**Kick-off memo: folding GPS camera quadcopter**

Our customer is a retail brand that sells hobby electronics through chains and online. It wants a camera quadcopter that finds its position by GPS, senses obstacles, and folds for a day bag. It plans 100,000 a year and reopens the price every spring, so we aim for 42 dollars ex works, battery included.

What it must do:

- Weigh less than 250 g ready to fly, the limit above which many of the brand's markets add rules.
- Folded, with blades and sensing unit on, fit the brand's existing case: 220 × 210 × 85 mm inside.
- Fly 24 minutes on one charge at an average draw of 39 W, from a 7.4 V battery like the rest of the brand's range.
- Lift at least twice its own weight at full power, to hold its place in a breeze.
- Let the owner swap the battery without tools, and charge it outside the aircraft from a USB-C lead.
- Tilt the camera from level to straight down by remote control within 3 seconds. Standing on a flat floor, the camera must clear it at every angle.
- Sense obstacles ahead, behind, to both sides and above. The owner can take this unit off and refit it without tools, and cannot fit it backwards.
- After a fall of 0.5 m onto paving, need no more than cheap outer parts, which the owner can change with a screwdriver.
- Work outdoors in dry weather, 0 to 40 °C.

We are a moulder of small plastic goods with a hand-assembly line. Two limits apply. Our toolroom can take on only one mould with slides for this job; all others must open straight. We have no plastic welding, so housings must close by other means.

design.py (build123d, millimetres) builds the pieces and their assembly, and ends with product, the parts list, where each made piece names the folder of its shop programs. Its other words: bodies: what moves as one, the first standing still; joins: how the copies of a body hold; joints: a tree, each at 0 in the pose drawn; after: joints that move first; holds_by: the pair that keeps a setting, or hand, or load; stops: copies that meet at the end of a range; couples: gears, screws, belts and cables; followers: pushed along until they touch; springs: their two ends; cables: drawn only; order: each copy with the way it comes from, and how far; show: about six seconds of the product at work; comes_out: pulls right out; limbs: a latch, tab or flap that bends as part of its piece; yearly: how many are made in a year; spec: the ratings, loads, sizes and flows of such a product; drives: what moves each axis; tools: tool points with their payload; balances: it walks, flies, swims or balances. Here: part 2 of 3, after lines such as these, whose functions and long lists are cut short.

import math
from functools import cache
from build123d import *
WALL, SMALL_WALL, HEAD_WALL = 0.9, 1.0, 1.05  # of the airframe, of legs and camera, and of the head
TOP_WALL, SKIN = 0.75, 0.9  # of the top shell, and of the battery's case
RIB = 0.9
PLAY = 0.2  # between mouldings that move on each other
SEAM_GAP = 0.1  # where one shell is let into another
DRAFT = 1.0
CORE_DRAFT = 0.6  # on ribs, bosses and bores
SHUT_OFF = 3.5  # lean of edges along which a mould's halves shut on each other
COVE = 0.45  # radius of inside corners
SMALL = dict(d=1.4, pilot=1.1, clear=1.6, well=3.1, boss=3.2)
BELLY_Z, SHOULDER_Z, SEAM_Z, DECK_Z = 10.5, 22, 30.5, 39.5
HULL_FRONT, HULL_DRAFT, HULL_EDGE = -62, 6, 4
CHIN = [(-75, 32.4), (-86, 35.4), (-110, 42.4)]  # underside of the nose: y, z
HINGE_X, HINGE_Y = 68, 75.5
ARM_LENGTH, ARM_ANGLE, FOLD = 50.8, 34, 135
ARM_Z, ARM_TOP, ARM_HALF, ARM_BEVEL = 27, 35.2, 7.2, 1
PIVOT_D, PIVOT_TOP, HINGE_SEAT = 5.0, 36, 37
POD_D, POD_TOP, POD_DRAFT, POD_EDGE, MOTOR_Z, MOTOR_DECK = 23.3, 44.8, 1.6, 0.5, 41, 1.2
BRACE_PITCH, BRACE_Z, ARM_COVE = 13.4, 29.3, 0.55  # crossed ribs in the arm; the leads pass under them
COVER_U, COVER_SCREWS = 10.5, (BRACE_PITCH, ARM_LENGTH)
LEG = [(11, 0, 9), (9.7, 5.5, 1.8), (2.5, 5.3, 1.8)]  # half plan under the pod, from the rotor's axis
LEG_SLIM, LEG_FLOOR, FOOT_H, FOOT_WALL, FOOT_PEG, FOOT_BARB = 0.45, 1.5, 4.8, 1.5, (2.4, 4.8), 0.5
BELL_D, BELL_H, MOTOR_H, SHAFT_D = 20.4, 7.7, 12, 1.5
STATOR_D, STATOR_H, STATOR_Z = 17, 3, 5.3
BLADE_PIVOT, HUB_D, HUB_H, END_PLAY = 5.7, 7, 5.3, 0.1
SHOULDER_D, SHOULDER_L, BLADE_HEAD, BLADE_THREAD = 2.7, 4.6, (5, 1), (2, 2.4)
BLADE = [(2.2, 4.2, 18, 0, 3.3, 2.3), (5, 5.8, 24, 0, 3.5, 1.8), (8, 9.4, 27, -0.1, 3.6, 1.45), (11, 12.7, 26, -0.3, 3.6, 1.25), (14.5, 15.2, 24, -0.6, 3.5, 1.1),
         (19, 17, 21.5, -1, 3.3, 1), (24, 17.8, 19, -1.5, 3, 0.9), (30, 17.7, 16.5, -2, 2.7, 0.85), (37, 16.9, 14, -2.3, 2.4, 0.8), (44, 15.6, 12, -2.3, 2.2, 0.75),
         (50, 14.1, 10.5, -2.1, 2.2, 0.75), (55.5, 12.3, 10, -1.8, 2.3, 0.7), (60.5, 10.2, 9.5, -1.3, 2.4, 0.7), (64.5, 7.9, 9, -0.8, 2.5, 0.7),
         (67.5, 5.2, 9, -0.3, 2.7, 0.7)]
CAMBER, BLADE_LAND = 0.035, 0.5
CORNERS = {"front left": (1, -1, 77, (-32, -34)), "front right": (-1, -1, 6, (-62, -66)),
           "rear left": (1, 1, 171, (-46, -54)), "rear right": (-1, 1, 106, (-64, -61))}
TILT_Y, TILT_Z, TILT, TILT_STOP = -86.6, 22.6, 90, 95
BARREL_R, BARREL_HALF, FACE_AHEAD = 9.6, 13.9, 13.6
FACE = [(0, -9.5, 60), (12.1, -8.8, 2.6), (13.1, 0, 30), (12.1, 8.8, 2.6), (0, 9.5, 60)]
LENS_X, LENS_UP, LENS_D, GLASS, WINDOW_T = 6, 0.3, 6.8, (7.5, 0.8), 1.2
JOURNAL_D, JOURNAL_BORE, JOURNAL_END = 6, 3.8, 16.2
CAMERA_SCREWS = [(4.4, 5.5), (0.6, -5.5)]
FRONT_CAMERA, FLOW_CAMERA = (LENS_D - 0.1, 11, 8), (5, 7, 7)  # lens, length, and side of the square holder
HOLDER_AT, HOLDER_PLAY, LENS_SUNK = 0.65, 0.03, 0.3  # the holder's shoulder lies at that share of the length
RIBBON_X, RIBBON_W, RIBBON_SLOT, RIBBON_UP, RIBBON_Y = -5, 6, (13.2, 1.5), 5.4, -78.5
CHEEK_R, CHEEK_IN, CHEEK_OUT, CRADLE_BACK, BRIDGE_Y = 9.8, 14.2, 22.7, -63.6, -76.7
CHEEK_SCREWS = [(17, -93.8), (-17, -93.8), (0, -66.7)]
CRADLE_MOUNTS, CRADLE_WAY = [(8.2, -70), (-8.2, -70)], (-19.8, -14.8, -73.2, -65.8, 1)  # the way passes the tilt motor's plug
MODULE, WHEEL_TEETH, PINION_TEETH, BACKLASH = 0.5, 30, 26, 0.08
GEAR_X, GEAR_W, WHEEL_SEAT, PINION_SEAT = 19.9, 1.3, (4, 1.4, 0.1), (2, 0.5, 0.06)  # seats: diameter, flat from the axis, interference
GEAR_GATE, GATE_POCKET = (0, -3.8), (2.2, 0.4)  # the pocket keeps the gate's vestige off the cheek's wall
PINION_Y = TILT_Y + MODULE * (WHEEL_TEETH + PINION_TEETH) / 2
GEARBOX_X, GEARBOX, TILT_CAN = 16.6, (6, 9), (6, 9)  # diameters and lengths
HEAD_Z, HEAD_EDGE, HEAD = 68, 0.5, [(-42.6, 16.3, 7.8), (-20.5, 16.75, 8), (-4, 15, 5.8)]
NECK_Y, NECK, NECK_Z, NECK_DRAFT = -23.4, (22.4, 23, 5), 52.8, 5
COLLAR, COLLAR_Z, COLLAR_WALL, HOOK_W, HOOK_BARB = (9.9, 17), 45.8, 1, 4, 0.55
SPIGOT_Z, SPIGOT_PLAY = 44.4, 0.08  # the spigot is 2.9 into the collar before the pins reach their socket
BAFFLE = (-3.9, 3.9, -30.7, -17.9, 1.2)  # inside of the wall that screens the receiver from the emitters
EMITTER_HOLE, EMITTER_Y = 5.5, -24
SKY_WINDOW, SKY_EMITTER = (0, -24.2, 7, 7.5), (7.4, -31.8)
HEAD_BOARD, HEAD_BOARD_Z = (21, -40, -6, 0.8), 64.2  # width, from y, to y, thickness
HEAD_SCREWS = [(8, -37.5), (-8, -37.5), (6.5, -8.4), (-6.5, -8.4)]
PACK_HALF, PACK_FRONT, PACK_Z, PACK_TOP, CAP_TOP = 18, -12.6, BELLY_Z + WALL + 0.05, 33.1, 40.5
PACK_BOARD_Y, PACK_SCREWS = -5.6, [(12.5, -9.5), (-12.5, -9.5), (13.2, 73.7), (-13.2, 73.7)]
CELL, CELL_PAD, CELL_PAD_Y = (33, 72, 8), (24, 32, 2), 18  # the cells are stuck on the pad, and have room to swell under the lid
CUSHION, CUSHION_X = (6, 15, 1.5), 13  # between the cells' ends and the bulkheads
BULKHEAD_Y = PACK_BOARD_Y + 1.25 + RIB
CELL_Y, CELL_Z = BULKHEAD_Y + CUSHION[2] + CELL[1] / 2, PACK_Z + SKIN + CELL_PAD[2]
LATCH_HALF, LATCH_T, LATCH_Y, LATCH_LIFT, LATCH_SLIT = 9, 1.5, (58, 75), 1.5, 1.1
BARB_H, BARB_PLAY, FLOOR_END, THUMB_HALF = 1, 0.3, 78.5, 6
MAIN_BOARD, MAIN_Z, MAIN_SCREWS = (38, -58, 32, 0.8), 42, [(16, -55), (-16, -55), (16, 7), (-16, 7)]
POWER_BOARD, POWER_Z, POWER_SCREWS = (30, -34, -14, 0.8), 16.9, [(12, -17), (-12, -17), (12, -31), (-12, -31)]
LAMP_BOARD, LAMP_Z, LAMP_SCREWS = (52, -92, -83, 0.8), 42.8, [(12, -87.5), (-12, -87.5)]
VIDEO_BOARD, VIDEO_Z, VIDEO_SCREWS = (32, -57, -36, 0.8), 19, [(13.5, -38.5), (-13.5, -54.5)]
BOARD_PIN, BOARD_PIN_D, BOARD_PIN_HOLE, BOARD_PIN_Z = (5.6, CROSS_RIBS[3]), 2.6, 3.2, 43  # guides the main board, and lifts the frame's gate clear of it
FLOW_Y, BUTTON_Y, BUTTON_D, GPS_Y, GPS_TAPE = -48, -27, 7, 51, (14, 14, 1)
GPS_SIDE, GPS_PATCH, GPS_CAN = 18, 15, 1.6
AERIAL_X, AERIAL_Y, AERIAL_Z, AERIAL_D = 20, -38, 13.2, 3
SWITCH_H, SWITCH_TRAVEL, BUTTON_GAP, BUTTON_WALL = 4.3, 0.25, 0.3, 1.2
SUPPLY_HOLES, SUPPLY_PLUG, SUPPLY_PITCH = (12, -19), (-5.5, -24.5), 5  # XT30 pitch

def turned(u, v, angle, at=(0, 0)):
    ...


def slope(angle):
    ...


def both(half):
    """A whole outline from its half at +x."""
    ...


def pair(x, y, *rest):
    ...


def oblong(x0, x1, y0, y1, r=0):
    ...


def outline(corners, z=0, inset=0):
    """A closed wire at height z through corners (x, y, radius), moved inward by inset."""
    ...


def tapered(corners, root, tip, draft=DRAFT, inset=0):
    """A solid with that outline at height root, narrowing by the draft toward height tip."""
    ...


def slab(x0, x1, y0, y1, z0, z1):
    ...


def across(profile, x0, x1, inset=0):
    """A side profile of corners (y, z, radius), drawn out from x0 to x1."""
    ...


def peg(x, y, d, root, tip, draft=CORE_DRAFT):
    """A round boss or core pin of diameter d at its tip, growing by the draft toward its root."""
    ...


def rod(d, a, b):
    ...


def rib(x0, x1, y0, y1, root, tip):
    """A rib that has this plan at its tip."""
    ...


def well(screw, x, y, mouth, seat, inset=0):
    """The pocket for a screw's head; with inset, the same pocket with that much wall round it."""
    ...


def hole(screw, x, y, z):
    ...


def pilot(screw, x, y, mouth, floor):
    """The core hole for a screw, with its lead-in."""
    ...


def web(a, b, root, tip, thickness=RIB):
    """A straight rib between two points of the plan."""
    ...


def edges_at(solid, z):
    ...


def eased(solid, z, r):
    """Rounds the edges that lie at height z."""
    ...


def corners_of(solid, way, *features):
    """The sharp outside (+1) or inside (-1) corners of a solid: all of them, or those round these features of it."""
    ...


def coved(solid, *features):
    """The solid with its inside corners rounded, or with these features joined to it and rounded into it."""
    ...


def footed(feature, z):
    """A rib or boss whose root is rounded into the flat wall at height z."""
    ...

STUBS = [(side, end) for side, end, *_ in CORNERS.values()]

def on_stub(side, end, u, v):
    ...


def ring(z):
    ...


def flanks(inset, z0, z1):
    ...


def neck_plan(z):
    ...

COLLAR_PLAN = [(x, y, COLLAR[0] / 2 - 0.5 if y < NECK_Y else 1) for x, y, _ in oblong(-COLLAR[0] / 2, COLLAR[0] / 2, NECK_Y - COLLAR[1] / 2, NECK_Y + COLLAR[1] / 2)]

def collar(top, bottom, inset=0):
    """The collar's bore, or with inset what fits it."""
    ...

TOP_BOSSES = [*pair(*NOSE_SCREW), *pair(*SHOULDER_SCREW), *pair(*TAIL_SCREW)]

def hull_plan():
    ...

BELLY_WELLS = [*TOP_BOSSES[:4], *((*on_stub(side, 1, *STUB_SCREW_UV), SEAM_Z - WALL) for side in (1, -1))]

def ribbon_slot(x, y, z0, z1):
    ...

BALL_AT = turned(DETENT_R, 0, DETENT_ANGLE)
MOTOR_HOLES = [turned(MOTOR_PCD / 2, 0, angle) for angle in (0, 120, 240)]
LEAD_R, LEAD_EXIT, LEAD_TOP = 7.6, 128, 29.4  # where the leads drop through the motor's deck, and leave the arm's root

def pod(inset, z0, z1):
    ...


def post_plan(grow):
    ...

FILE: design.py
def leg_plan(z):
    """The leg's outline at height z: it slims toward the foot, mostly on its inner side."""
    f = (ARM_Z - z) / (ARM_Z - FOOT_H)
    half = [(u - f * LEG_SLIM * (1 if u > 5 else -2), v and v - f * LEG_SLIM, r) for u, v, r in LEG]
    return [(ARM_LENGTH + u, v, r) for u, v, r in half + [(u, -v, r) for u, v, r in reversed(half) if v]]


def leg_form(inset, top):
    return Solid.make_loft([outline(leg_plan(z), z, inset) for z in (FOOT_H + LEG_FLOOR * inset / SMALL_WALL, top)], ruled=True)


FOOT_U = ARM_LENGTH + (LEG[1][0] + LEG[2][0]) / 2 + LEG_SLIM


def foot_peg(grow):
    w, l = FOOT_PEG
    return oblong(FOOT_U - w / 2 - grow, FOOT_U + w / 2 + grow, -l / 2 - grow, l / 2 + grow, w / 2 - 0.2 + grow)


def make_leg():
    """The cover under arm and pod, with the leg."""
    deck, seat = MOTOR_Z - MOTOR_DECK, BRACE_Z - WALL
    with BuildPart() as leg:
        with BuildSketch(Plane.XY.offset(ARM_Z)):
            with Locations((ARM_LENGTH, 0)):
                Circle(POD_D / 2 - WALL - SEAM_GAP)
            with Locations(((COVER_U + ARM_LENGTH) / 2, 0)):
                RectangleRounded(ARM_LENGTH - COVER_U, 2 * (ARM_HALF - WALL - SEAM_GAP), 1)
            with Locations(*((u, 0) for u in (1.5 * BRACE_PITCH, 2.5 * BRACE_PITCH, ARM_LENGTH - LEAD_R))):
                SlotOverall(8, 5, mode=Mode.SUBTRACT)  # these let the motor's air out
        extrude(amount=SMALL_WALL)
        add([leg_form(0, ARM_Z), *(well(SMALL, u, 0, ARM_Z + WALL / 2, seat, WALL) for u in COVER_SCREWS)])
        post = tapered(post_plan(0), deck, ARM_Z + WALL / 2, -CORE_DRAFT) - tapered(post_plan(-SMALL_WALL), deck + 1, ARM_Z, CORE_DRAFT)
        add(post & pod(WALL + SEAM_GAP + 0.02, ARM_Z, MOTOR_Z))
        add([leg_form(SMALL_WALL, ARM_Z + SMALL_WALL), tapered(foot_peg(0), FOOT_H - 1, FOOT_H + 2, 0)], mode=Mode.SUBTRACT)
        add([cut for u in COVER_SCREWS for cut in (well(SMALL, u, 0, ARM_Z - 1, seat), hole(SMALL, u, 0, seat))], mode=Mode.SUBTRACT)
    return leg.part


def make_foot():
    neck = FOOT_H + LEG_FLOOR
    with BuildPart() as foot:
        add(eased(tapered(leg_plan(FOOT_H), FOOT_H, 0, 2), 0, 0.8))
        # a barbed peg, pushed through the leg's floor
        add([tapered(foot_peg(-SEAM_GAP / 2), FOOT_H, neck, 0), tapered(foot_peg(FOOT_BARB), neck, neck + 0.5, 0),
             tapered(foot_peg(FOOT_BARB), neck + 0.5, neck + 2, 28)])
        add(tapered(leg_plan(FOOT_H), 0, FOOT_H - FOOT_WALL, 2, FOOT_WALL), mode=Mode.SUBTRACT)  # cored from the sole
    return foot.part


def blade_line(row, share):
    """A point on a section's camber line, from the trailing edge (0) to the leading edge (1), and half the thickness there."""
    r, chord, pitch, ahead, height, thick = row
    along = (share - 0.5) * chord
    full = math.sqrt(4 * share ** 1.4 * (1 - share ** 1.4))
    return (Vector(r, ahead + along * math.cos(math.radians(pitch)), height + along * math.sin(math.radians(pitch)) + CAMBER * chord * (4 * share * (1 - share) - 0.5)),
            Vector(0, 0, (BLADE_LAND + (thick - BLADE_LAND) * full) / 2))


CHORD_SHARES = (0, 0.12, 0.3, 0.5, 0.7, 0.88, 1)


def blade(spin):
    sections = []
    for row in BLADE:
        line = [blade_line(row, share) for share in CHORD_SHARES]
        upper, lower = [p + t for p, t in line], [p - t for p, t in reversed(line)]
        sections.append(Wire([Edge.make_spline(upper, parameters=list(CHORD_SHARES)), Edge.make_line(upper[-1], lower[0]),
                              Edge.make_spline(lower, parameters=list(CHORD_SHARES)), Edge.make_line(lower[-1], upper[0])]))
    with BuildPart() as part:
        with Locations((0, 0, END_PLAY)):
            Cylinder(HUB_D / 2, HUB_H, align=(Align.CENTER, Align.CENTER, Align.MIN))
        add(Solid.make_loft(sections))
        add([peg(0, 0, SHOULDER_D + PLAY, 0, HUB_H, 0), peg(0, 0, BLADE_HEAD[0] + PLAY, SHOULDER_L - END_PLAY, HUB_H + 1, 0),
             peg(0, 0, SHOULDER_D + PLAY, 0, 0.4, 40)], mode=Mode.SUBTRACT)
    return part.part if spin > 0 else mirror(part.part, Plane.XZ)


def make_blade_ccw():
    return blade(1)


def make_blade_cw():
    return blade(-1)


CROSS_ARM, CROSS_W, CROSS_DEPTH = 1.1, 0.6, 1.2
CROSS = [turned(u, v, angle) for angle in (0, 90, 180, 270) for u, v in ((CROSS_ARM, -CROSS_W / 2), (CROSS_ARM, CROSS_W / 2), (CROSS_W / 2, CROSS_W / 2))]


def blade_screw_profile(shank):
    (head_d, head_h), length = BLADE_HEAD, BLADE_THREAD[1]
    top = SHOULDER_L + head_h
    return [(0, -length), (shank / 2 - 0.2, -length), (shank / 2, 0.2 - length), (shank / 2, 0), (SHOULDER_D / 2, 0), (SHOULDER_D / 2, SHOULDER_L),
            (head_d / 2, SHOULDER_L), (head_d / 2, top - 0.3), (head_d / 2 - 0.3, top), (0, top)]


def make_blade_screw():
    """M2 step screw: its shoulder seats on the bell and leaves the blade free."""
    with BuildPart() as screw:
        with BuildSketch(Plane.XZ):
            Polygon(*blade_screw_profile(BLADE_THREAD[0]), align=None)
        revolve(axis=Axis.Z)
        with BuildSketch(Plane.XY.offset(SHOULDER_L + BLADE_HEAD[1])):
            Polygon(*CROSS, align=None)  # a straight-sided cross recess
        extrude(amount=-CROSS_DEPTH, mode=Mode.SUBTRACT)
    return screw.part


UP = (Align.CENTER, Align.CENTER, Align.MIN)
BEARING, BEARING_Z, TUBE_D = (4, 2), (1, 6.6), 6  # 1.5 x 4 x 2


def make_motor_base():
    with BuildPart() as base:
        with BuildSketch():
            Circle(9.4)
            with PolarLocations(9.4, 3, 60):
                Circle(3.6, mode=Mode.SUBTRACT)
        extrude(amount=3)
        Cylinder(TUBE_D / 2, BEARING_Z[1] + BEARING[1], align=UP)
        add([peg(0, 0, 3.4, 0, 9, 0), peg(0, 0, BEARING[0], 0, BEARING_Z[0] + BEARING[1], 0), peg(0, 0, BEARING[0], BEARING_Z[1], 9, 0),
             *(peg(x, y, 1.6, 0, 3, 0) for x, y in MOTOR_HOLES)], mode=Mode.SUBTRACT)
    return base.part


def make_motor_stator():  # nine teeth
    with BuildPart() as stator:
        with BuildSketch(Plane.XY.offset(STATOR_Z)):
            Circle(STATOR_D / 2)
            Circle(STATOR_D / 2 - 0.7, mode=Mode.SUBTRACT)
            with PolarLocations(STATOR_D / 2, 9, 20):
                Rectangle(3, 1.2, mode=Mode.SUBTRACT)
            with PolarLocations(5.9, 9):
                Rectangle(4.4, 1.4)
            Circle(4.1)
            Circle(TUBE_D / 2, mode=Mode.SUBTRACT)
        extrude(amount=STATOR_H)
    return stator.part


def make_motor_winding():
    with BuildPart() as winding:
        with BuildSketch(Plane.YZ.offset(4.4)), Locations((0, STATOR_Z + STATOR_H / 2)):
            RectangleRounded(3, STATOR_H + 2, 1.1)
            Rectangle(1.4, STATOR_H, mode=Mode.SUBTRACT)
        coil = extrude(amount=3.2, mode=Mode.PRIVATE)
        with PolarLocations(0, 9):
            add(coil)
        add(peg(0, 0, 10, STATOR_Z - 1.3, STATOR_Z - 0.7, 0) - peg(0, 0, 8.4, 0, 9, 0))  # the wires from coil to coil
    return winding.part


def make_motor_bell():
    top = MOTOR_H - BLADE_THREAD[1]
    with BuildPart() as bell:
        with BuildSketch(Plane.XZ):
            Polygon((SHAFT_D / 2, MOTOR_H), (SHAFT_D / 2, BEARING_Z[1] + BEARING[1] + 0.05), (1.1, BEARING_Z[1] + BEARING[1] + 0.05), (2, top), (BELL_D / 2 - 0.6, top),
                    (BELL_D / 2 - 0.6, MOTOR_H - BELL_H), (BELL_D / 2, MOTOR_H - BELL_H), (BELL_D / 2, MOTOR_H - 0.5), (BELL_D / 2 - 0.5, MOTOR_H), align=None)
        revolve(axis=Axis.Z)
        with BuildSketch(Plane.XY.offset(top)):
            with Locations(*(turned(6.8, 0, angle) for angle in (62, 118, 242, 298))):
                Circle(2.1)
            with Locations(*pair(BLADE_PIVOT, 0)):
                Circle(BLADE_THREAD[0] / 2)
        extrude(amount=3, mode=Mode.SUBTRACT)
    return bell.part


def make_motor_magnets():  # twelve, bonded in the bell
    with BuildPart() as magnets:
        with BuildSketch(Plane.XY.offset(STATOR_Z - 0.5)):
            Circle(BELL_D / 2 - 0.6)
            Circle(STATOR_D / 2 + 0.2, mode=Mode.SUBTRACT)
            with PolarLocations(STATOR_D / 2, 12):
                Rectangle(1.7, 0.7, mode=Mode.SUBTRACT)
        extrude(amount=STATOR_H + 1)
    return magnets.part


def make_motor_shaft():  # with its clip
    with BuildPart() as shaft:
        Cylinder(SHAFT_D / 2, MOTOR_H, align=UP)
        with Locations((0, 0, BEARING_Z[0] - 0.35)):
            Cylinder(1.4, 0.3, align=UP)
    return shaft.part


def make_motor_bearing():
    with BuildPart() as bearing:
        Cylinder(BEARING[0] / 2, BEARING[1], align=UP)
        Cylinder(SHAFT_D / 2 + 0.01, BEARING[1], align=UP, mode=Mode.SUBTRACT)
    return bearing.part


# ---------------------------------------------------------------- camera: the housing is drawn about its tilt axis, with z ahead and y up

def camera_form(way, inset):
    """The front (+1) or rear (-1) half of the housing."""
    ends = tapered(oblong(-BARREL_HALF, BARREL_HALF, -12, 12), -way * inset, way * 14, DRAFT, inset)
    barrel = rod(2 * (BARREL_R - inset), (-20, 0, 0), (20, 0, 0)) & ends
    if way < 0:
        return barrel
    return barrel + eased(tapered(both(FACE), -inset, FACE_AHEAD - inset * (1 + WINDOW_T / SMALL_WALL), 1.2, inset), FACE_AHEAD, 0 if inset else 0.4)


def journals(way):
    """Half of each cored trunnion; the left one is closed at its end."""
    half = slab(-30, 30, -9, 9, 0, way * 9)
    return [rod(JOURNAL_D, (s * (BARREL_HALF - 0.7), 0, 0), (s * JOURNAL_END, 0, 0)) & half for s in (1, -1)]


def journal_bore():
    return rod(JOURNAL_BORE, (-20, 0, 0), (JOURNAL_END - 1.2, 0, 0))


def d_shaft(seat, x0, x1, grow=0):
    """A shaft along x with its flat toward +y."""
    return rod(seat[0] + 2 * grow, (x0, 0, 0), (x1, 0, 0)) & slab(x0, x1, -9, seat[1] + grow, -9, 9)


WINDOW_INSET, LENS_AHEAD = 1.3, FACE_AHEAD - WINDOW_T - LENS_SUNK


def holder_ribs(back):
    """Four stepped ribs that stop the camera module on its shoulder and keep its picture level."""
    half, shoulder = FRONT_CAMERA[2] / 2 + HOLDER_PLAY, LENS_AHEAD - HOLDER_AT * FRONT_CAMERA[1]
    ribs = [footed(rib(x - RIB / 2, x + RIB / 2, way * (half - 0.8), way * 10, back + 0.5, shoulder - 2), back) for x in (half - 0.9, 0.9 - half) for way in (1, -1)]
    seat = tapered(oblong(-half, half, -half, half), shoulder - 3, shoulder, 0) + tapered(oblong(-5, 5, -half - 0.5, half + 0.5), shoulder - 2.1, shoulder - 1.3, 35)
    return [(Pos(-LENS_X, LENS_UP) * (piece - seat)) & camera_form(1, WALL / 2) for piece in ribs]


def make_camera_front():
    back = FACE_AHEAD - SMALL_WALL - WINDOW_T
    with BuildPart() as front:
        add(camera_form(1, 0) - camera_form(1, SMALL_WALL))
        add([peg(x, y, SMALL["boss"], back + 0.5, 0) + rib(x - 0.5, x + 0.5, y, y * 1.58, back + 0.5, 0) for x, y in CAMERA_SCREWS])
        fillet(corners_of(front.part, -1, camera_form(1, SMALL_WALL)), COVE)
        add([*journals(1), *holder_ribs(back), d_shaft(WHEEL_SEAT, JOURNAL_END, GEAR_X + GEAR_W - 0.1)])
        add([peg(-LENS_X, LENS_UP, LENS_D + 2 * SMALL_WALL, back + 0.5, back - 2), peg(LENS_X, LENS_UP, LENS_D + 2 * SMALL_WALL, back + 0.5, back - 1.4)])
        add([journal_bore(), tapered(both(FACE), FACE_AHEAD - WINDOW_T, FACE_AHEAD + 1, 0, WINDOW_INSET - 0.05), peg(-LENS_X, LENS_UP, LENS_D, 0, FACE_AHEAD, 0),
             peg(LENS_X, LENS_UP, LENS_D, back - 0.4, FACE_AHEAD, 0), *(pilot(SMALL, x, y, 0, 6) for x, y in CAMERA_SCREWS)], mode=Mode.SUBTRACT)
        add(peg(-LENS_X, LENS_UP, LENS_D, back - 2.1, back - 1.6, 35), mode=Mode.SUBTRACT)
        add(peg(0, 0, GATE_POCKET[0], back - 1, FACE_AHEAD, 0), mode=Mode.SUBTRACT)  # takes the vestige of the face's gate
        add(peg(LENS_X, LENS_UP, 2.6, back - 0.5, back + 0.3, 60))  # the left eye is a dummy
    return front.part


def make_camera_back():
    with BuildPart() as back:
        add(coved(camera_form(-1, 0) - camera_form(-1, SMALL_WALL)))
        add([*journals(-1), *(well(SMALL, x, y, -12, -WALL, WALL) & camera_form(-1, WALL / 2) for x, y in CAMERA_SCREWS)])
        add([rib(x - 0.5, x + 0.5, 4.4, 5.6, 0.5 - BARREL_R * 0.82, TILT_Y - BRIDGE_Y) - camera_form(-1, WALL / 2)
             for x in (8.6, 11.4)])  # these meet the cradle when the camera is level
        add(ribbon_slot(RIBBON_X - 0.3, RIBBON_UP, -BARREL_R, -BARREL_R / 2), mode=Mode.SUBTRACT)
        add([journal_bore(), *(cut for x, y in CAMERA_SCREWS for cut in (well(SMALL, x, y, -12, -WALL), hole(SMALL, x, y, 0)))], mode=Mode.SUBTRACT)
    return back.part


def make_camera_face():
    with BuildPart() as face:
        with BuildSketch():
            add(Face(outline(both(FACE), 0, WINDOW_INSET + 0.05)))
            with Locations(*pair(LENS_X, LENS_UP)):
                Circle(GLASS[0] / 2 + 0.05, mode=Mode.SUBTRACT)
        extrude(amount=WINDOW_T)
    return face.part


def make_cover_glass():
    with BuildPart() as glass:
        Cylinder(GLASS[0] / 2, GLASS[1], align=UP)
    return glass.part


def camera_module(lens, length, side):
    """Sensor board, holder and lens barrel; the lens's face lies on z = 0 and looks to +z."""
    with BuildPart() as module:
        add([peg(0, 0, lens, 0, -length * 0.4, 0), peg(0, 0, lens - 1, -length * 0.3, -length * 0.7, 0),
             slab(-side / 2, side / 2, -side / 2, side / 2, -length * HOLDER_AT, -length)])
        add(peg(0, 0, lens * 0.45, 0.01, -0.5, 62), mode=Mode.SUBTRACT)
    return module.part


def make_front_camera():
    return camera_module(*FRONT_CAMERA)


def make_flow_camera():
    return camera_module(*FLOW_CAMERA)


CRADLE_TOP = TILT_Z + CHEEK_R


def cradle_form(way, inset):
    """The upper (+1) or lower (-1) half of the cradle: two round-nosed cheeks and the bridge behind the camera."""
    front, far = TILT_Y - CHEEK_R, TILT_Z + way * CHEEK_R
    side = [(front, TILT_Z - way * 3, 0), (front, far, CHEEK_R), (CRADLE_BACK + 3, far, 0), (CRADLE_BACK + 3, TILT_Z - way * 3, 0)]
    plan = both([(CHEEK_IN, BRIDGE_Y, 0), (CHEEK_IN, -110, 0), (CHEEK_OUT, -110, 0), (CHEEK_OUT, CRADLE_BACK, 2)])
    solid = across(side, -30, 30, inset) & tapered(plan, TILT_Z - way * inset, far + way, DRAFT, inset)
    skin = [e for f in solid.faces() if f.normal_at().Z * way > 0.5 for e in f.edges()]
    outer = [e for e in skin if skin.count(e) == 1 and (abs(e.center().X) > CHEEK_OUT - 1.6 - inset or e.center().Y > CRADLE_BACK - 2) and abs(e.center().Z - TILT_Z) > 1]
    return solid.fillet(1.3 - inset, outer) if inset < WALL else solid


MOTOR_RIBS, MOTOR_END = (GEARBOX_X - 3.5, GEARBOX_X - GEARBOX[1] + 0.6), GEARBOX_X - GEARBOX[1] - TILT_CAN[1]


def cradle_half(way):
    """What both halves have: the shell, seats for the trunnions, and ribs with saddles for the gear motor."""
    far, box = TILT_Z + way * (CHEEK_R - WALL / 2), GEARBOX[0] / 2
    with BuildPart() as half:
        add(cradle_form(way, 0) - cradle_form(way, WALL))
        add([rib(x - RIB / 2, x + RIB / 2, BRIDGE_Y + 0.7, PINION_Y + box + 1.2, far, TILT_Z) for x in MOTOR_RIBS])
        fillet(corners_of(half.part, -1), COVE)
        add([rod(JOURNAL_D + PLAY, (-CHEEK_IN - 2, TILT_Y, TILT_Z), (CHEEK_IN + 2, TILT_Y, TILT_Z)),
             rod(GEARBOX[0] + 0.05, (MOTOR_END, PINION_Y, TILT_Z), (GEARBOX_X - 2, PINION_Y, TILT_Z))], mode=Mode.SUBTRACT)
    return half.part


def make_cradle_top():
    with BuildPart() as top:
        add(cradle_half(1))
        add([well(SMALL, x, y, CRADLE_TOP + 1, TILT_Z + WALL, RIB) + peg(x, y, SMALL["well"] + 1, TILT_Z + 1, TILT_Z) & cradle_form(1, WALL / 2)
             for x, y in CHEEK_SCREWS])
        add([footed(peg(x, y, SMALL["boss"], CRADLE_TOP - WALL / 2, CRADLE_TOP - 5), CRADLE_TOP - WALL) for x, y in CRADLE_MOUNTS])
        add(footed(rib(MOTOR_END - 1, MOTOR_END - 0.1, PINION_Y - 2, PINION_Y + 2, CRADLE_TOP - WALL / 2, TILT_Z + 1.2), CRADLE_TOP - WALL))  # end stop for the gear motor
        add([*(cut for x, y in CHEEK_SCREWS for cut in (well(SMALL, x, y, CRADLE_TOP + 1, TILT_Z + WALL), hole(SMALL, x, y, TILT_Z))),
             *(pilot(SMALL, x, y, CRADLE_TOP, CRADLE_TOP - 6) for x, y in CRADLE_MOUNTS),
             tapered(oblong(*CRADLE_WAY), CRADLE_TOP - 2, CRADLE_TOP + 1, 0)], mode=Mode.SUBTRACT)
    return top.part


def make_cradle_bottom():
    with BuildPart() as bottom:
        add(cradle_half(-1))
        add([peg(x, y, SMALL["boss"] + (0.7 if x else 0.4), TILT_Z - CHEEK_R, TILT_Z) & cradle_form(-1, WALL / 2) for x, y in CHEEK_SCREWS])
        add(rib(-1.5, 1.5, CHEEK_SCREWS[2][1], CRADLE_BACK - WALL / 2, TILT_Z - CHEEK_R, TILT_Z) & cradle_form(-1, WALL / 2))  # ties the rear boss to the wall
        add([pilot(SMALL, x, y, TILT_Z, TILT_Z - 4.6) for x, y in CHEEK_SCREWS], mode=Mode.SUBTRACT)
    return bottom.part


def gear(teeth, seat, hub, hub_from, phase):
    """A 20 degree involute spur gear, along z from the hub's end; the shaft's flat drives it, and the cheek's wall keeps it on."""
    pitch = MODULE * teeth / 2
    base, radii = pitch * math.cos(math.radians(20)), (pitch - 1.25 * MODULE, pitch - 0.4 * MODULE, pitch + 0.3 * MODULE, pitch + MODULE)
    involute = lambda r: math.tan(a := math.acos(min(base / r, 1))) - a
    half = lambda r: math.degrees((math.pi * MODULE / 2 - BACKLASH) / (2 * pitch) + involute(pitch) - involute(r))
    face = GEAR_X + GEAR_W - hub_from
    with BuildPart() as wheel:
        with BuildSketch(Plane.XY.offset(GEAR_X - hub_from)):
            Polygon(*(turned(r, 0, phase + 360 * k / teeth + way * half(r)) for k in range(teeth) for way in (-1, 1) for r in radii[::-way]), align=None)
        extrude(amount=GEAR_W)
        add(peg(0, 0, hub, GEAR_X - hub_from, 0, DRAFT))
        add([Rot(0, -90, 0) * d_shaft(seat, -1, 9, -seat[2] / 2), peg(0, 0, 2 * seat[1], -0.1, 0.4, 50)], mode=Mode.SUBTRACT)
        add(peg(*GEAR_GATE, GATE_POCKET[0], face + 0.1, face - GATE_POCKET[1], 10), mode=Mode.SUBTRACT)
    return wheel.part


WHEEL_X, PINION_X = JOURNAL_END + 0.1, GEARBOX_X + 0.5


def make_tilt_wheel():
    return gear(WHEEL_TEETH, WHEEL_SEAT, WHEEL_SEAT[0] + 2.6, WHEEL_X, 0)


def make_tilt_pinion():
    return gear(PINION_TEETH, PINION_SEAT, PINION_SEAT[0] + 2.6, PINION_X, 180 / PINION_TEETH)


def make_tilt_motor():  # along x from the gearbox's face
    box, length = GEARBOX
    with BuildPart() as motor:
        add([rod(box, (-length, 0, 0), (0, 0, 0)), rod(TILT_CAN[0] - 0.1, (-length, 0, 0), (-length - TILT_CAN[1], 0, 0))])
        add(rod(PINION_SEAT[0] + 0.05, (-4, 0, 0), (0, 0, 0)), mode=Mode.SUBTRACT)
    return motor.part


def make_tilt_shaft():
    with BuildPart() as shaft:
        add([rod(PINION_SEAT[0], (-4, 0, 0), (0.4, 0, 0)), d_shaft(PINION_SEAT, 0.4, GEAR_X + GEAR_W - GEARBOX_X - 0.1)])
    return shaft.part


# ---------------------------------------------------------------- obstacle head

HEAD_FRONT, HEAD_BACK = HEAD[0][0], HEAD[-1][0]


def head_section(y, inset):
    (y0, w0, h0), (y1, w1, h1) = HEAD[:2] if y < HEAD[1][0] else HEAD[1:]
    w, h = (a + (b - a) * (y - y0) / (y1 - y0) for a, b in ((w0, w1), (h0, h1)))
    return Plane.XZ * outline(oblong(-w, w, HEAD_Z - h, HEAD_Z + h, h), -y, inset)

@cache
def head_form(way, inset):
    """The head's upper (+1) or lower (-1) half, which has the neck; the front is open."""
    tube = Solid.make_loft([head_section(y, inset) for y in (HEAD_FRONT - 3, HEAD[1][0], HEAD_BACK + 1)], ruled=True)
    half = tube & tapered(oblong(-20, 20, HEAD_FRONT - 3 * inset, HEAD_BACK), HEAD_Z - way * inset, HEAD_Z + way * 10, DRAFT, inset)
    if not inset:
        ends = half.faces().sort_by(Axis.Y)
        half = half.fillet(HEAD_EDGE, [e for e in ends[0].edges() + ends[-1].edges() if abs(e.center().Z - HEAD_Z) > 1])
    return half if way > 0 else half + tapered(neck_plan(HEAD_Z - 5), HEAD_Z - 5, NECK_Z + inset, NECK_DRAFT, inset)


def emitter_holes():
    sides = [rod(EMITTER_HOLE, (s * 12, EMITTER_Y, HEAD_Z), (s * 20, EMITTER_Y, HEAD_Z)) for s in (1, -1)]
    return [*sides, rod(EMITTER_HOLE, (0, HEAD_BACK - 3, HEAD_Z), (0, HEAD_BACK + 1, HEAD_Z))]


PANE_Y, PANE_T = HEAD_FRONT + 0.3, 1.2


def pane_stops(way):
    """Two short ribs behind the front pane."""
    return [rib(x - 0.5, x + 0.5, PANE_Y + PANE_T, PANE_Y + PANE_T + 0.9, HEAD_Z + way * (HEAD[0][2] - WALL / 2), HEAD_Z + way * (HEAD[0][2] - 2.6)) for x in (4, -4)]


def baffle():
    """A wall round the receiver, from the roof down to the board."""
    root = HEAD_Z + 9
    outside = tapered(oblong(*BAFFLE), root, HEAD_BOARD_TOP, CORE_DRAFT, -HEAD_WALL - (root - HEAD_BOARD_TOP) * slope(CORE_DRAFT))
    return outside - tapered(oblong(*BAFFLE), HEAD_BOARD_TOP - 0.1, root + 1, CORE_DRAFT)


def make_head_top():
    x, y, w, l = SKY_WINDOW
    with BuildPart() as top:
        add(head_form(1, 0) - head_form(1, HEAD_WALL))
        room = head_form(1, WALL / 2) + slab(-20, 20, -50, 0, 60, HEAD_Z)
        add([peg(a, b, SMALL["boss"], HEAD_Z + 9, HEAD_BOARD_TOP) & room for a, b in HEAD_SCREWS])
        fillet(corners_of(top.part, -1), COVE)
        add([*pane_stops(1), baffle() & room])
        fillet(corners_of(top.part, -1, tapered(oblong(*BAFFLE), HEAD_BOARD_TOP, HEAD_Z + 9, 0)), COVE)
        add([*emitter_holes(), slab(x - w / 2, x + w / 2, y - l / 2, y + l / 2, HEAD_Z + 5, HEAD_Z + 10), peg(*SKY_EMITTER, EMITTER_HOLE, HEAD_Z + 5, HEAD_Z + 10, 0),
             *(pilot(SMALL, a, b, HEAD_BOARD_Z + HEAD_BOARD[3], HEAD_Z + 3) for a, b in HEAD_SCREWS)], mode=Mode.SUBTRACT)
    return top.part


HOOK_X = COLLAR[0] / 2 - 0.15


def hook_window(side):
    """The opening over each hook, through which the mould forms its barb."""
    plan = oblong(side * (HOOK_X - 0.05), side * (HOOK_X + 1.2), NECK_Y - HOOK_W / 2 - 0.1, NECK_Y + HOOK_W / 2 + 0.1)
    foot, top = COLLAR_Z - 0.3, NECK_Z + HEAD_WALL + 0.5
    return tapered(plan, top, foot, SHUT_OFF, -(top - foot) * slope(SHUT_OFF))


def spigot():
    """Two rigid channels, ahead of the hooks and behind them, that key the head, lead its pins in and take a push from the side."""
    solid, gap = collar(NECK_Z + WALL / 2, SPIGOT_Z, SPIGOT_PLAY), HOOK_W / 2 + 1.2
    return solid.chamfer(0.4, None, edges_at(solid, SPIGOT_Z)).cut(tapered(COLLAR_PLAN, SPIGOT_Z - 1, NECK_Z + 1, CORE_DRAFT, SMALL_WALL + SPIGOT_PLAY),
                                                                   rib(-9, 9, NECK_Y - gap, NECK_Y + gap, SPIGOT_Z - 1, NECK_Z + 1))


def make_head_bottom():
    # the barb slopes on both sides, so that the head is pushed on and pulled off
    root = NECK_Z + HEAD_WALL
    hook = [(HOOK_X - 1.2, root), (HOOK_X - 0.95, COLLAR_Z - 1.8), (HOOK_X - 0.05, COLLAR_Z - 1.8), (HOOK_X + HOOK_BARB, COLLAR_Z - 0.6),
            (HOOK_X + HOOK_BARB, COLLAR_Z - 0.35), (HOOK_X + 0.02, COLLAR_Z + 0.1), (HOOK_X - 0.08, root)]
    width = rib(-9, 9, NECK_Y - HOOK_W / 2, NECK_Y + HOOK_W / 2, root, COLLAR_Z - 3)
    with BuildPart() as bottom:
        add(head_form(-1, 0) - head_form(-1, HEAD_WALL))
        add(emitter_holes(), mode=Mode.SUBTRACT)
        wells = [well(SMALL, x, y, HEAD_Z - 9, HEAD_BOARD_Z - WALL, WALL) & head_form(-1, WALL / 2) for x, y in HEAD_SCREWS]
        add(wells[:2])
        fillet([edge for edge in corners_of(bottom.part, -1) if head_form(-1, WALL / 2).is_inside(edge @ 0.5)], COVE)
        add([*wells[2:], *pane_stops(-1), footed(spigot(), NECK_Z)])
        add([hook_window(1), hook_window(-1)], mode=Mode.SUBTRACT)
        add([Plane.XZ * tapered([(side * x, z, 0) for x, z in hook], -NECK_Y - 3, -NECK_Y + 3, 0) & width for side in (1, -1)])
        add([slab(-1.8, 1.8, NECK_Y - 5.8, NECK_Y + 5.8, NECK_Z - 1, NECK_Z + 2),
             *(cut for x, y in HEAD_SCREWS for cut in (well(SMALL, x, y, HEAD_Z - 9, HEAD_BOARD_Z - WALL), hole(SMALL, x, y, HEAD_BOARD_Z)))], mode=Mode.SUBTRACT)
    return bottom.part


def make_head_pane():
    """The head's dark front, along z from its back."""
    _, w, h = HEAD[0]
    with BuildPart() as pane:
        with BuildSketch():
            SlotOverall(2 * (w - HEAD_WALL - 0.05), 2 * (h - HEAD_WALL - 0.05))
        extrude(amount=PANE_T)
        add([peg(0, 0, EMITTER_HOLE - 0.2, -1, 2, 0), peg(0, 0, EMITTER_HOLE - 0.2, PANE_T + 0.1, PANE_T - 0.5, 45)], mode=Mode.SUBTRACT)
    return pane.part


LED_D, LED_L, LED_BEND, LEAD_PITCH, LEAD_HOLE = 5, 8.6, 9.9, 2.54, 0.8
HEAD_BOARD_TOP = HEAD_BOARD_Z + HEAD_BOARD[3]
# Each emitter: where its tip lies, and the way it looks
EMITTERS = [(0, PANE_Y + 0.1, -90), (HEAD[1][1] - 0.3, EMITTER_Y, 0), (0, HEAD_BACK - 0.3, 90), (0.3 - HEAD[1][1], EMITTER_Y, 180)]
EMITTER_FEET = [*((turned(-LED_BEND, 0, angle, (x, y)), angle) for x, y, angle in EMITTERS), (SKY_EMITTER, 0)]
RECEIVER_LEGS_Y = SKY_WINDOW[1] + 5


def emitter(leads):
    """5 mm infrared lamp along x with its tip at the origin; leads are the lengths of each lead along x and down."""
    with BuildPart() as lamp:
        with Locations((-LED_D / 2, 0, 0)):
            Sphere(LED_D / 2, rotation=(0, 90, 0))
        add([rod(LED_D, (-LED_D / 2, 0, 0), (-LED_L, 0, 0)), rod(LED_D + 0.8, (1 - LED_L, 0, 0), (-LED_L, 0, 0))])
        end = -LED_L - leads[0]
        for y in (LEAD_PITCH / 2, -LEAD_PITCH / 2):
            add([slab(end - 0.25, -LED_L, y - 0.25, y + 0.25, -0.25, 0.25), slab(end - 0.25, end + 0.25, y - 0.25, y + 0.25, -leads[1], 0)])
    return lamp.part


def make_emitter():
    """Looks out level; its leads are bent down through the board."""
    return emitter((LED_BEND - LED_L, HEAD_Z - HEAD_BOARD_Z + 0.8))


def make_sky_emitter():
    """Stands on the board and looks up through the round opening."""
    return emitter((HEAD_BOARD[3] + 0.6, 0.25))


def make_receiver():
    """Infrared receiver that looks up through the square opening."""
    x, y, z = *SKY_WINDOW[:2], HEAD_Z + 3.3
    with BuildPart() as receiver:
        add(slab(x - 3, x + 3, y - 3.2, y + 3.2, z, z + 2.8))
        with Locations((x, y, z + 2.6)):
            Sphere(2.1)
        for a in (-LEAD_PITCH, 0, LEAD_PITCH):
            add([slab(a - 0.25, a + 0.25, y + 3, RECEIVER_LEGS_Y + 0.25, z + 0.8, z + 1.2),
                 slab(a - 0.25, a + 0.25, RECEIVER_LEGS_Y - 0.25, RECEIVER_LEGS_Y + 0.25, HEAD_BOARD_TOP, z + 1),
                 slab(a - 0.25, a + 0.25, RECEIVER_LEGS_Y - 0.7, RECEIVER_LEGS_Y + 0.7, HEAD_BOARD_TOP, HEAD_BOARD_TOP + 0.4)])
    return receiver.part


MAIN_TOP, HEAD_SOCKET_H, PIN = MAIN_Z + MAIN_BOARD[3], 8.5, 0.64
HEAD_PINS = [NECK_Y + LEAD_PITCH * (k - 1.5) for k in range(4)]


def make_head_header():  # four long pins under the head's board
    with BuildPart() as header:
        add([slab(-1.25, 1.25, NECK_Y - 2 * LEAD_PITCH, NECK_Y + 2 * LEAD_PITCH, z - 2.5, z) for z in (HEAD_BOARD_Z, NECK_Z + 2)])
        add([slab(-PIN / 2, PIN / 2, y - PIN / 2, y + PIN / 2, MAIN_TOP + 3, HEAD_BOARD_Z - 1) for y in HEAD_PINS])
    return header.part


def make_head_socket():
    with BuildPart() as socket:
        add(slab(-1.25, 1.25, NECK_Y - 2 * LEAD_PITCH - 0.2, NECK_Y + 2 * LEAD_PITCH + 0.2, MAIN_TOP, MAIN_TOP + HEAD_SOCKET_H))
        add([slab(-0.35, 0.35, y - 0.35, y + 0.35, MAIN_TOP + 2, MAIN_TOP + 9) for y in HEAD_PINS], mode=Mode.SUBTRACT)
    return socket.part


# ---------------------------------------------------------------- battery, boards and connectors

POWER_TOP = POWER_Z + POWER_BOARD[3]
CONTACT_Z, CONTACT_HALF, CHARGE_Z = POWER_TOP + 3, 5.3, 27.2


@cache
def pack_form(way, inset):
    """The battery's lid (+1) or tub (-1); its end continues the body's tail."""
    root, far = SEAM_Z - way * inset, (PACK_TOP if way > 0 else PACK_Z) - way * inset
    case = eased(tapered(oblong(-PACK_HALF, PACK_HALF, PACK_FRONT, 95, 1.6), root, far, CORE_DRAFT, inset), far, 0 if inset else 0.8)
    if way < 0:
        return case & tapered(hull_plan(), SEAM_Z + 2, PACK_Z - 1, HULL_DRAFT, inset - 2 * slope(HULL_DRAFT))
    if not inset:  # the lid's end rises as a cap, which closes the notch in the top shell
        case += tapered(oblong(-PACK_HALF, PACK_HALF, 70, 95), SEAM_Z, CAP_TOP, CORE_DRAFT) - tapered(ring(CAP_TOP), CAP_TOP + 1, SEAM_Z - 1, DRAFT, SKIN)
    return case & flanks(inset, SEAM_Z - 2, CAP_TOP + 1)


def pack_mouth():
    """The notch in the tub's front for the contact block and the charging socket."""
    return tapered(oblong(-CONTACT_HALF, CONTACT_HALF, PACK_FRONT - 2, PACK_FRONT + 2), SEAM_Z + 1, POWER_TOP - 0.1, SHUT_OFF, -0.2 - (SEAM_Z + 1.1 - POWER_TOP) * slope(SHUT_OFF))


def make_pack_tub():
    floor, (root, tip), free, rim = PACK_Z + SKIN / 2, LATCH_Y, LATCH_HALF + LATCH_SLIT, SEAM_Z - 0.5
    barb = [(tip - 5, PACK_Z + 0.1, 0), (tip - 2.4, PACK_Z - BARB_H, 0), (tip, PACK_Z - BARB_H, 0), (tip, PACK_Z + 0.1, 0)]
    rear = 2 * CELL_Y - BULKHEAD_Y
    with BuildPart() as tub:
        add(pack_form(-1, 0) - pack_form(-1, SKIN))
        add([peg(x, y, SMALL["boss"], floor, SEAM_Z) for x, y in PACK_SCREWS])
        add([(rib(x - 1.2, x + 1.2, PACK_FRONT, y, floor, SEAM_Z) + web((x, y), (x, PACK_BOARD_Y - 0.25), floor, rim)) & pack_form(-1, SKIN / 2) for x, y in PACK_SCREWS[:2]])
        # bulkheads stop the cells at both ends; the board stands in a seat between the front ones and the bosses
        add([rib(s * (free + 0.3), s * 19, y, y + RIB, floor, rim) & pack_form(-1, SKIN / 2) for s in (1, -1) for y in (BULKHEAD_Y - RIB, rear)])
        fillet(corners_of(tub.part, -1), COVE)
        add([pack_mouth(), slab(1.5 - PACK_HALF, PACK_HALF - 1.5, PACK_BOARD_Y - 0.02, PACK_BOARD_Y + 1.02, PACK_Z + SKIN, CELL_Z)], mode=Mode.SUBTRACT)
        # the latch is a tongue of the floor, with ribs at its root; a thumb lifts it by the barb with 3.7 N, and draws the battery out by the ridge
        add(slab(-free, free, root - 1, tip, floor, PACK_Z + LATCH_T))
        add([web((-PACK_HALF, root - 1.2), (PACK_HALF, root - 1.2), floor, CELL_Z - 0.1, 2.4) & pack_form(-1, SKIN / 2),
             *(web((x, root - 16), (x, root - 1), floor, CELL_Z - 0.1, 1.2) for x in (-7.5, -2.5, 2.5, 7.5))])
        add(slab(-free, free, root, tip + LATCH_SLIT, PACK_Z - 1, CELL_Z) - slab(-LATCH_HALF, LATCH_HALF, root - 1, tip, 0, 20), mode=Mode.SUBTRACT)
        add([across(barb, 0.1 - LATCH_HALF, LATCH_HALF - 0.1), rib(1 - THUMB_HALF, THUMB_HALF - 1, tip - 1.4, tip - 0.2, PACK_Z, PACK_Z - BARB_H - 0.8)])
        add([pilot(SMALL, x, y, SEAM_Z, SEAM_Z - 6) for x, y in PACK_SCREWS], mode=Mode.SUBTRACT)
    return tub.part


def make_pack_lid():
    with BuildPart() as lid:
        add(pack_form(1, 0) - pack_form(1, SKIN))
        add([well(SMALL, x, y, PACK_TOP - WALL / 2, SEAM_Z + WALL, SKIN) + peg(x, y, SMALL["well"] + 1, SEAM_Z + 1, SEAM_Z) for x, y in PACK_SCREWS])
        (x, y), root, stop = PACK_SCREWS[2], PACK_TOP - WALL / 2, PACK_Z + LATCH_T + LATCH_LIFT
        add([web((-x, y), (x, y), root, SEAM_Z + 0.2), web((-1.4, y), (1.4, y), root, stop), web((0, y - 1.4), (0, y + 1.4), root, stop)])  # stops the lifted latch
        add([cut for x, y in PACK_SCREWS for cut in (well(SMALL, x, y, PACK_TOP + 1, SEAM_Z + WALL), hole(SMALL, x, y, SEAM_Z))], mode=Mode.SUBTRACT)
    return lid.part


def make_cell():
    with BuildPart() as cell:
        Box(*CELL, align=UP)
        fillet(cell.edges().filter_by(Axis.Y), 2)
    return cell.part


def foam(size):
    with BuildPart() as pad:
        with BuildSketch():
            RectangleRounded(*size[:2], 2)
        extrude(amount=size[2])
    return pad.part


def make_cell_pad():
    return foam(CELL_PAD)


def make_cell_cushion():
    return foam(CUSHION)


def make_gps_tape():
    return foam(GPS_TAPE)


def make_pack_board():
    """Protection, balancing and charging board, upright at the battery's front; its parts face away from the cells."""
    with BuildPart() as board:
        add([slab(-16.2, 16.2, PACK_BOARD_Y, PACK_BOARD_Y + 1, PACK_Z + SKIN, PACK_TOP - SKIN - 0.1),
             *(slab(x - 2.5, x + 2.5, PACK_BOARD_Y - 1, PACK_BOARD_Y, 13.2, 17.2) for x in (-7, 0, 7))])
    return board.part


BLADES = [(x - 0.3, x + 0.3) for x in (-3, -1, 1, 3)]  # two contact blades a pole
LEAD_IN, BLADE_POINT = 0.4, 0.2  # round each slot's mouth and each blade's tip: together they catch a battery that is 0.65 off


def make_pack_socket():
    with BuildPart() as socket:
        add(slab(-CONTACT_HALF, CONTACT_HALF, PACK_FRONT + 0.2, PACK_BOARD_Y, CONTACT_Z - 3, CONTACT_Z + 3))
        add([slab(a - 0.05, b + 0.05, PACK_FRONT, PACK_BOARD_Y - 1, CONTACT_Z - 2, CONTACT_Z + 2) for a, b in BLADES], mode=Mode.SUBTRACT)
        add([Plane.XZ * tapered(oblong(a - 0.05, b + 0.05, CONTACT_Z - 2, CONTACT_Z + 2), -PACK_FRONT - 0.2, -PACK_FRONT - 0.2 - LEAD_IN / slope(30), 30, -LEAD_IN)
             for a, b in BLADES], mode=Mode.SUBTRACT)
    return socket.part


def make_charging_socket():
    """USB-C receptacle: 8.94 x 3.26 outside, 8.34 x 2.56 inside."""
    with BuildPart() as socket:
        with BuildSketch(Plane.XZ.offset(-PACK_BOARD_Y)), Locations((0, CHARGE_Z)):
            SlotOverall(8.94, 3.26)
        extrude(amount=PACK_BOARD_Y - PACK_FRONT - 0.2)
        with BuildSketch(Plane.XZ.offset(0.6 - PACK_BOARD_Y)), Locations((0, CHARGE_Z)):
            SlotOverall(8.34, 2.56)
            Rectangle(6.7, 0.7, mode=Mode.SUBTRACT)
        extrude(amount=7, mode=Mode.SUBTRACT)
    return socket.part


def make_battery_plug():
    with BuildPart() as plug:
        add(slab(-CONTACT_HALF, CONTACT_HALF, PACK_FRONT - 6.2, PACK_FRONT - 0.2, POWER_TOP, POWER_TOP + 6))
        for a, b in BLADES:
            contact = slab(a, b, PACK_FRONT - 1, PACK_BOARD_Y - 1.5, CONTACT_Z - 1.8, CONTACT_Z + 1.8)
            add(contact.chamfer(BLADE_POINT, None, contact.edges().group_by(Axis.Y)[-1]))
    return plug.part


def board(size, screws, holes=()):
    """A bare board, in the body's plan, with its underside on z = 0."""
    width, y0, y1, thickness = size
    with BuildPart() as plate:
        with BuildSketch():
            with Locations((0, (y0 + y1) / 2)):
                RectangleRounded(width, y1 - y0, 1.5)
            for x, y, d in [*((x, y, SMALL["clear"]) for x, y in screws), *holes]:
                with Locations((x, y)):
                    Circle(d / 2, mode=Mode.SUBTRACT)
        extrude(amount=thickness)
    return plate.part


def supply_holes(at):
    return [(at[0], at[1] + way * SUPPLY_PITCH / 2, 1.8) for way in (1, -1)]


def make_main_board():
    return board(MAIN_BOARD, MAIN_SCREWS, [*supply_holes(SUPPLY_HOLES), (*BOARD_PIN, BOARD_PIN_HOLE)])


def make_power_board():
    return board(POWER_BOARD, POWER_SCREWS)


def make_lamp_board():
    return board(LAMP_BOARD, LAMP_SCREWS)


def make_head_board():
    return board(HEAD_BOARD, HEAD_SCREWS, [(*turned(0, way * LEAD_PITCH / 2, angle, at), LEAD_HOLE) for at, angle in EMITTER_FEET for way in (1, -1)])


HARNESS_X = 6.5


def make_video_module():
    with BuildPart() as module:
        add(board(VIDEO_BOARD, VIDEO_SCREWS))
        add(slab(-8, 8, -52, -40, 0.5, 2.8))  # shield can, then the sockets of the two flat cables and of the harness
        add([slab(RIBBON_X - 6.9, RIBBON_X + 6.9, -56.8, -53, 0.5, 2), slab(-15.5, -11.5, FLOW_Y - 4.3, FLOW_Y + 4.3, 0.5, 2),
             slab(HARNESS_X - 4, HARNESS_X + 4, -56.8, -54, 0.5, 2.6)])
    return module.part


def make_aerial():
    with BuildPart() as aerial:
        add([rod(AERIAL_D, (0, -11, 0), (0, 5, 0)), rod(1.6, (0, 5, 0), (0, 16, 0))])
    return aerial.part


def make_gps_board():
    with BuildPart() as gps:
        Box(GPS_PATCH, GPS_PATCH, GPS_CAN, align=UP)  # shield can
        with Locations((0, 0, GPS_CAN)):
            Box(GPS_SIDE, GPS_SIDE, 0.8, align=UP)
    return gps.part


def make_gps_patch():
    with BuildPart() as patch:
        with BuildSketch(Plane.XY.offset(2.4)):
            RectangleRounded(GPS_PATCH, GPS_PATCH, 1.5)
        extrude(amount=2.4)
        with Locations((0, 1, 4.8)):
            Cylinder(1, 0.4, align=UP)
    return patch.part


# Wire-to-board connectors, with the mouth toward +x: width, length and height of the socket
MOTOR_CONNECTOR, TWO_WAY, THREE_WAY, FOUR_WAY, SIX_WAY = (8.2, 6, 2), (4, 4.3, 2.9), (5, 4.3, 2.9), (6, 4.3, 2.9), (8, 4.3, 2.9)
PLUG_OUT, PLUG_GRIP = 1.8, 0.02


def plug_nose(size, grow):
    """The part of a plug that enters its socket, with a key along one side."""
    w, l, h = size
    key = slab(1 - l / 2, l / 2 + 0.5, w / 2 - 0.8, w / 2 - 0.3, h / 2, h / 2 + 0.4)
    return slab(1 - l / 2, l / 2 + 0.5, 0.6 - w / 2 - grow, w / 2 - 0.6 + grow, 0.45, h - 0.4) + key


def socket(size):
    w, l, h = size
    with BuildPart() as part:
        Box(l, w, h, align=UP)
        add(plug_nose(size, 0), mode=Mode.SUBTRACT)
    return part.part


def plug(size):
    w, l, h = size
    with BuildPart() as part:
        add([plug_nose(size, PLUG_GRIP), slab(l / 2, l / 2 + PLUG_OUT, -w / 2, w / 2, 0.2, h)])
    return part.part


def make_motor_socket():
    return socket(MOTOR_CONNECTOR)


def make_motor_plug():
    return plug(MOTOR_CONNECTOR)


def make_two_way_socket():
    return socket(TWO_WAY)


def make_two_way_plug():
    return plug(TWO_WAY)


def make_three_way_socket():
    return socket(THREE_WAY)


def make_three_way_plug():
    return plug(THREE_WAY)


def make_four_way_socket():
    return socket(FOUR_WAY)


def make_four_way_plug():
    return plug(FOUR_WAY)


def make_six_way_socket():
    return socket(SIX_WAY)


def make_six_way_plug():
    return plug(SIX_WAY)


def supply_shape(inset, z0, z1):
    """XT30 outline, 10.2 x 5.2, keyed by its one round end."""
    return tapered([(-2.6, -5.1, 2.5), (2.6, -5.1, 2.5), (2.6, 5.1, 0), (-2.6, 5.1, 0)], z0, z1, 0, inset)


SUPPLY_H = 10


def make_supply_socket():
    with BuildPart() as part:
        add(supply_shape(0, 0, 7))
        add(supply_shape(0.6, 2, 8), mode=Mode.SUBTRACT)
    return part.part


def make_supply_plug():
    with BuildPart() as part:
        add([supply_shape(0.6 - PLUG_GRIP, 2.1, 7.5), supply_shape(0, 7, SUPPLY_H)])
    return part.part


def make_switch_body():
    with BuildPart() as body:
        Box(6, 6, 3.5, align=UP)
        with Locations((0, 2.25), (0, -2.25)):
            Box(9, 0.7, 0.3, align=UP)
        add(peg(0, 0, 3.7, 2.7 - SWITCH_TRAVEL, 4, 0), mode=Mode.SUBTRACT)
    return body.part


def make_switch_plunger():
    with BuildPart() as plunger:
        add(peg(0, 0, 3.5, 2.7, SWITCH_H, 0))
    return plunger.part


def pan_screw(d, length, head, height, point):
    """Cross-recessed pan head screw; the head bears on z = 0."""
    with BuildPart() as screw:
        with BuildSketch(Plane.XZ):
            Polygon((0, -length), (d / 2 - 0.42 * point, -length), (d / 2, point - length), (d / 2, 0), (head / 2, 0), (head / 2, 0.55 * height), (0.34 * head, height),
                    (0, height), align=None)
        revolve(axis=Axis.Z)
        with Locations((0, 0, height)), PolarLocations(0, 2, 0, 180):
            Box(0.52 * head, 0.13 * head, 1.3 * height, mode=Mode.SUBTRACT)
    return screw.part


def make_tapping_screw(d, length):
    return pan_screw(d, length, round(1.9 * d, 1), 0.83 * d, 0.8 * d)


def make_motor_screw():
    return pan_screw(1.6, 4, 3.2, 1.3, 0.3)


# ---------------------------------------------------------------- places

NAMES = list(CORNERS)
HAND = {name: -side * end for name, (side, end, *_) in CORNERS.items()}  # +1: the arm folds anticlockwise, and its rotor turns clockwise
HEADING = {name: math.degrees(math.atan2(end * slope(ARM_ANGLE), side)) for name, (side, end, *_) in CORNERS.items()}
ARMS = {name: Pos(side * HINGE_X, end * HINGE_Y) * Rot(0, 0, HEADING[name]) for name, (side, end, *_) in CORNERS.items()}
MOTORS = {name: ARMS[name] * Pos(ARM_LENGTH, 0, MOTOR_Z) for name in NAMES}
ROTORS = {name: MOTORS[name] * Rot(0, 0, CORNERS[name][2] - HEADING[name]) for name in NAMES}
PIVOTS = {(name, k): ROTORS[name] * Rot(0, 0, 180 * k) * Pos(BLADE_PIVOT, 0, MOTOR_H) for name in NAMES for k in (0, 1)}
BLADE_PLACES = {(name, k): place * Rot(0, 0, CORNERS[name][3][k]) for (name, k), place in PIVOTS.items()}
DETENTS = {name: ARMS[name] * Pos(BALL_AT[0], HAND[name] * BALL_AT[1]) for name in NAMES}
CUSHIONS = [Pos(x, y, CELL_Z + CELL[2]) * Rot(90, 0, 0) for end in (CELL_Y - CELL[1] / 2, CELL_Y + CELL[1] / 2 + CUSHION[2]) for x, y in pair(CUSHION_X, end)]
CAMERA = Pos(0, TILT_Y, TILT_Z) * Rot(90, 0, 0)
TILT_MOTOR = Pos(GEARBOX_X, PINION_Y, TILT_Z) * Rot(90, 0, 0)
FLIP = Rot(180, 0, 0)
GPS_Z = DECK_Z + GPS_TAPE[2]
BUTTON_SOCKET = (8, -24, 0)  # on the power board


def on_board(x, y, angle, z=MAIN_TOP):
    return Pos(x, y, z) * Rot(0, 0, angle)


def down(places, z):
    return [Pos(x, y, z) for x, y in places]


def up(places, z):
    return [Pos(x, y, z) * FLIP for x, y in places]


# Every thread-forming screw, by the job that it does: diameter, length and places
SCREWS = {
    "video": (1.4, 5, down(VIDEO_SCREWS, VIDEO_Z + VIDEO_BOARD[3])),
    "power": (1.4, 5, down(POWER_SCREWS, POWER_TOP)),
    "lamp": (1.4, 5, down(LAMP_SCREWS, LAMP_Z + LAMP_BOARD[3])),
    "main": (1.4, 5, down(MAIN_SCREWS, MAIN_TOP)),
    "camera": (1.4, 5, [CAMERA * place for place in up(CAMERA_SCREWS, -WALL)]),
    "cheek": (1.4, 5, down(CHEEK_SCREWS, TILT_Z + WALL)),
    "cradle": (1.4, 5, down(CRADLE_MOUNTS, CHIN[0][1] + WALL)),
    "head": (1.4, 5, up(HEAD_SCREWS, HEAD_BOARD_Z - WALL)),
    "pack": (1.4, 5, down(PACK_SCREWS, SEAM_Z + WALL)),
    **{name: (1.4, 5, [ARMS[name] * place for place in up([(u, 0) for u in COVER_SCREWS], BRACE_Z - WALL)]) for name in NAMES},
    "hinge": (2.2, 6.5, down([on_stub(side, end, 0, 0) for side, end in STUBS], HINGE_SEAT)),
    "stub": (1.7, 6, [Pos(*place) * FLIP for place in BELLY_WELLS[4:]]),
    "nose": (1.7, 6, [Pos(*place) * FLIP for place in TOP_BOSSES[:4]]),
    "tail": (1.7, 5, [Pos(*place) * FLIP for place in TOP_BOSSES[4:]]),
}


def screw_name(d, length):
    return f"Screw {d}x{length}"


def screw_places(d, length):
    return [place for size, long, places in SCREWS.values() if (size, long) == (d, length) for place in places]


def screws(job):
    """The copies that do that job."""
    d, length, places = SCREWS[job]
    before = sum(len(p) for size, long, p in list(SCREWS.values())[:list(SCREWS).index(job)] if (size, long) == (d, length))
    return [f"{screw_name(d, length)}-{before + k + 1}" for k in range(len(places))]


def copies(name, count, first=1):
    return [f"{name}-{k}" for k in range(first, first + count)]


def of(piece, corner, each=1):
    """The copies of a piece that belong to one corner."""
    return copies(piece, each, NAMES.index(corner) * each + 1)


def arm_of(corner):
    return f"Arm {'A' if HAND[corner] > 0 else 'B'}-{[n for n in NAMES if HAND[n] == HAND[corner]].index(corner) + 1}"


def blades_of(corner):
    return copies("Blade CW" if HAND[corner] > 0 else "Blade CCW", 2, 2 * [n for n in NAMES if HAND[n] == HAND[corner]].index(corner) + 1)


def stator_of(corner):
    return [*of("Motor base", corner), *of("Motor stator", corner), *of("Motor winding", corner), *of("Motor bearing", corner, 2)]


def rotor_of(corner):
    return [*of("Motor bell", corner), *of("Motor magnets", corner), *of("Motor shaft", corner)]


def xyz(place):
    return [round(v, 3) for v in place.position]
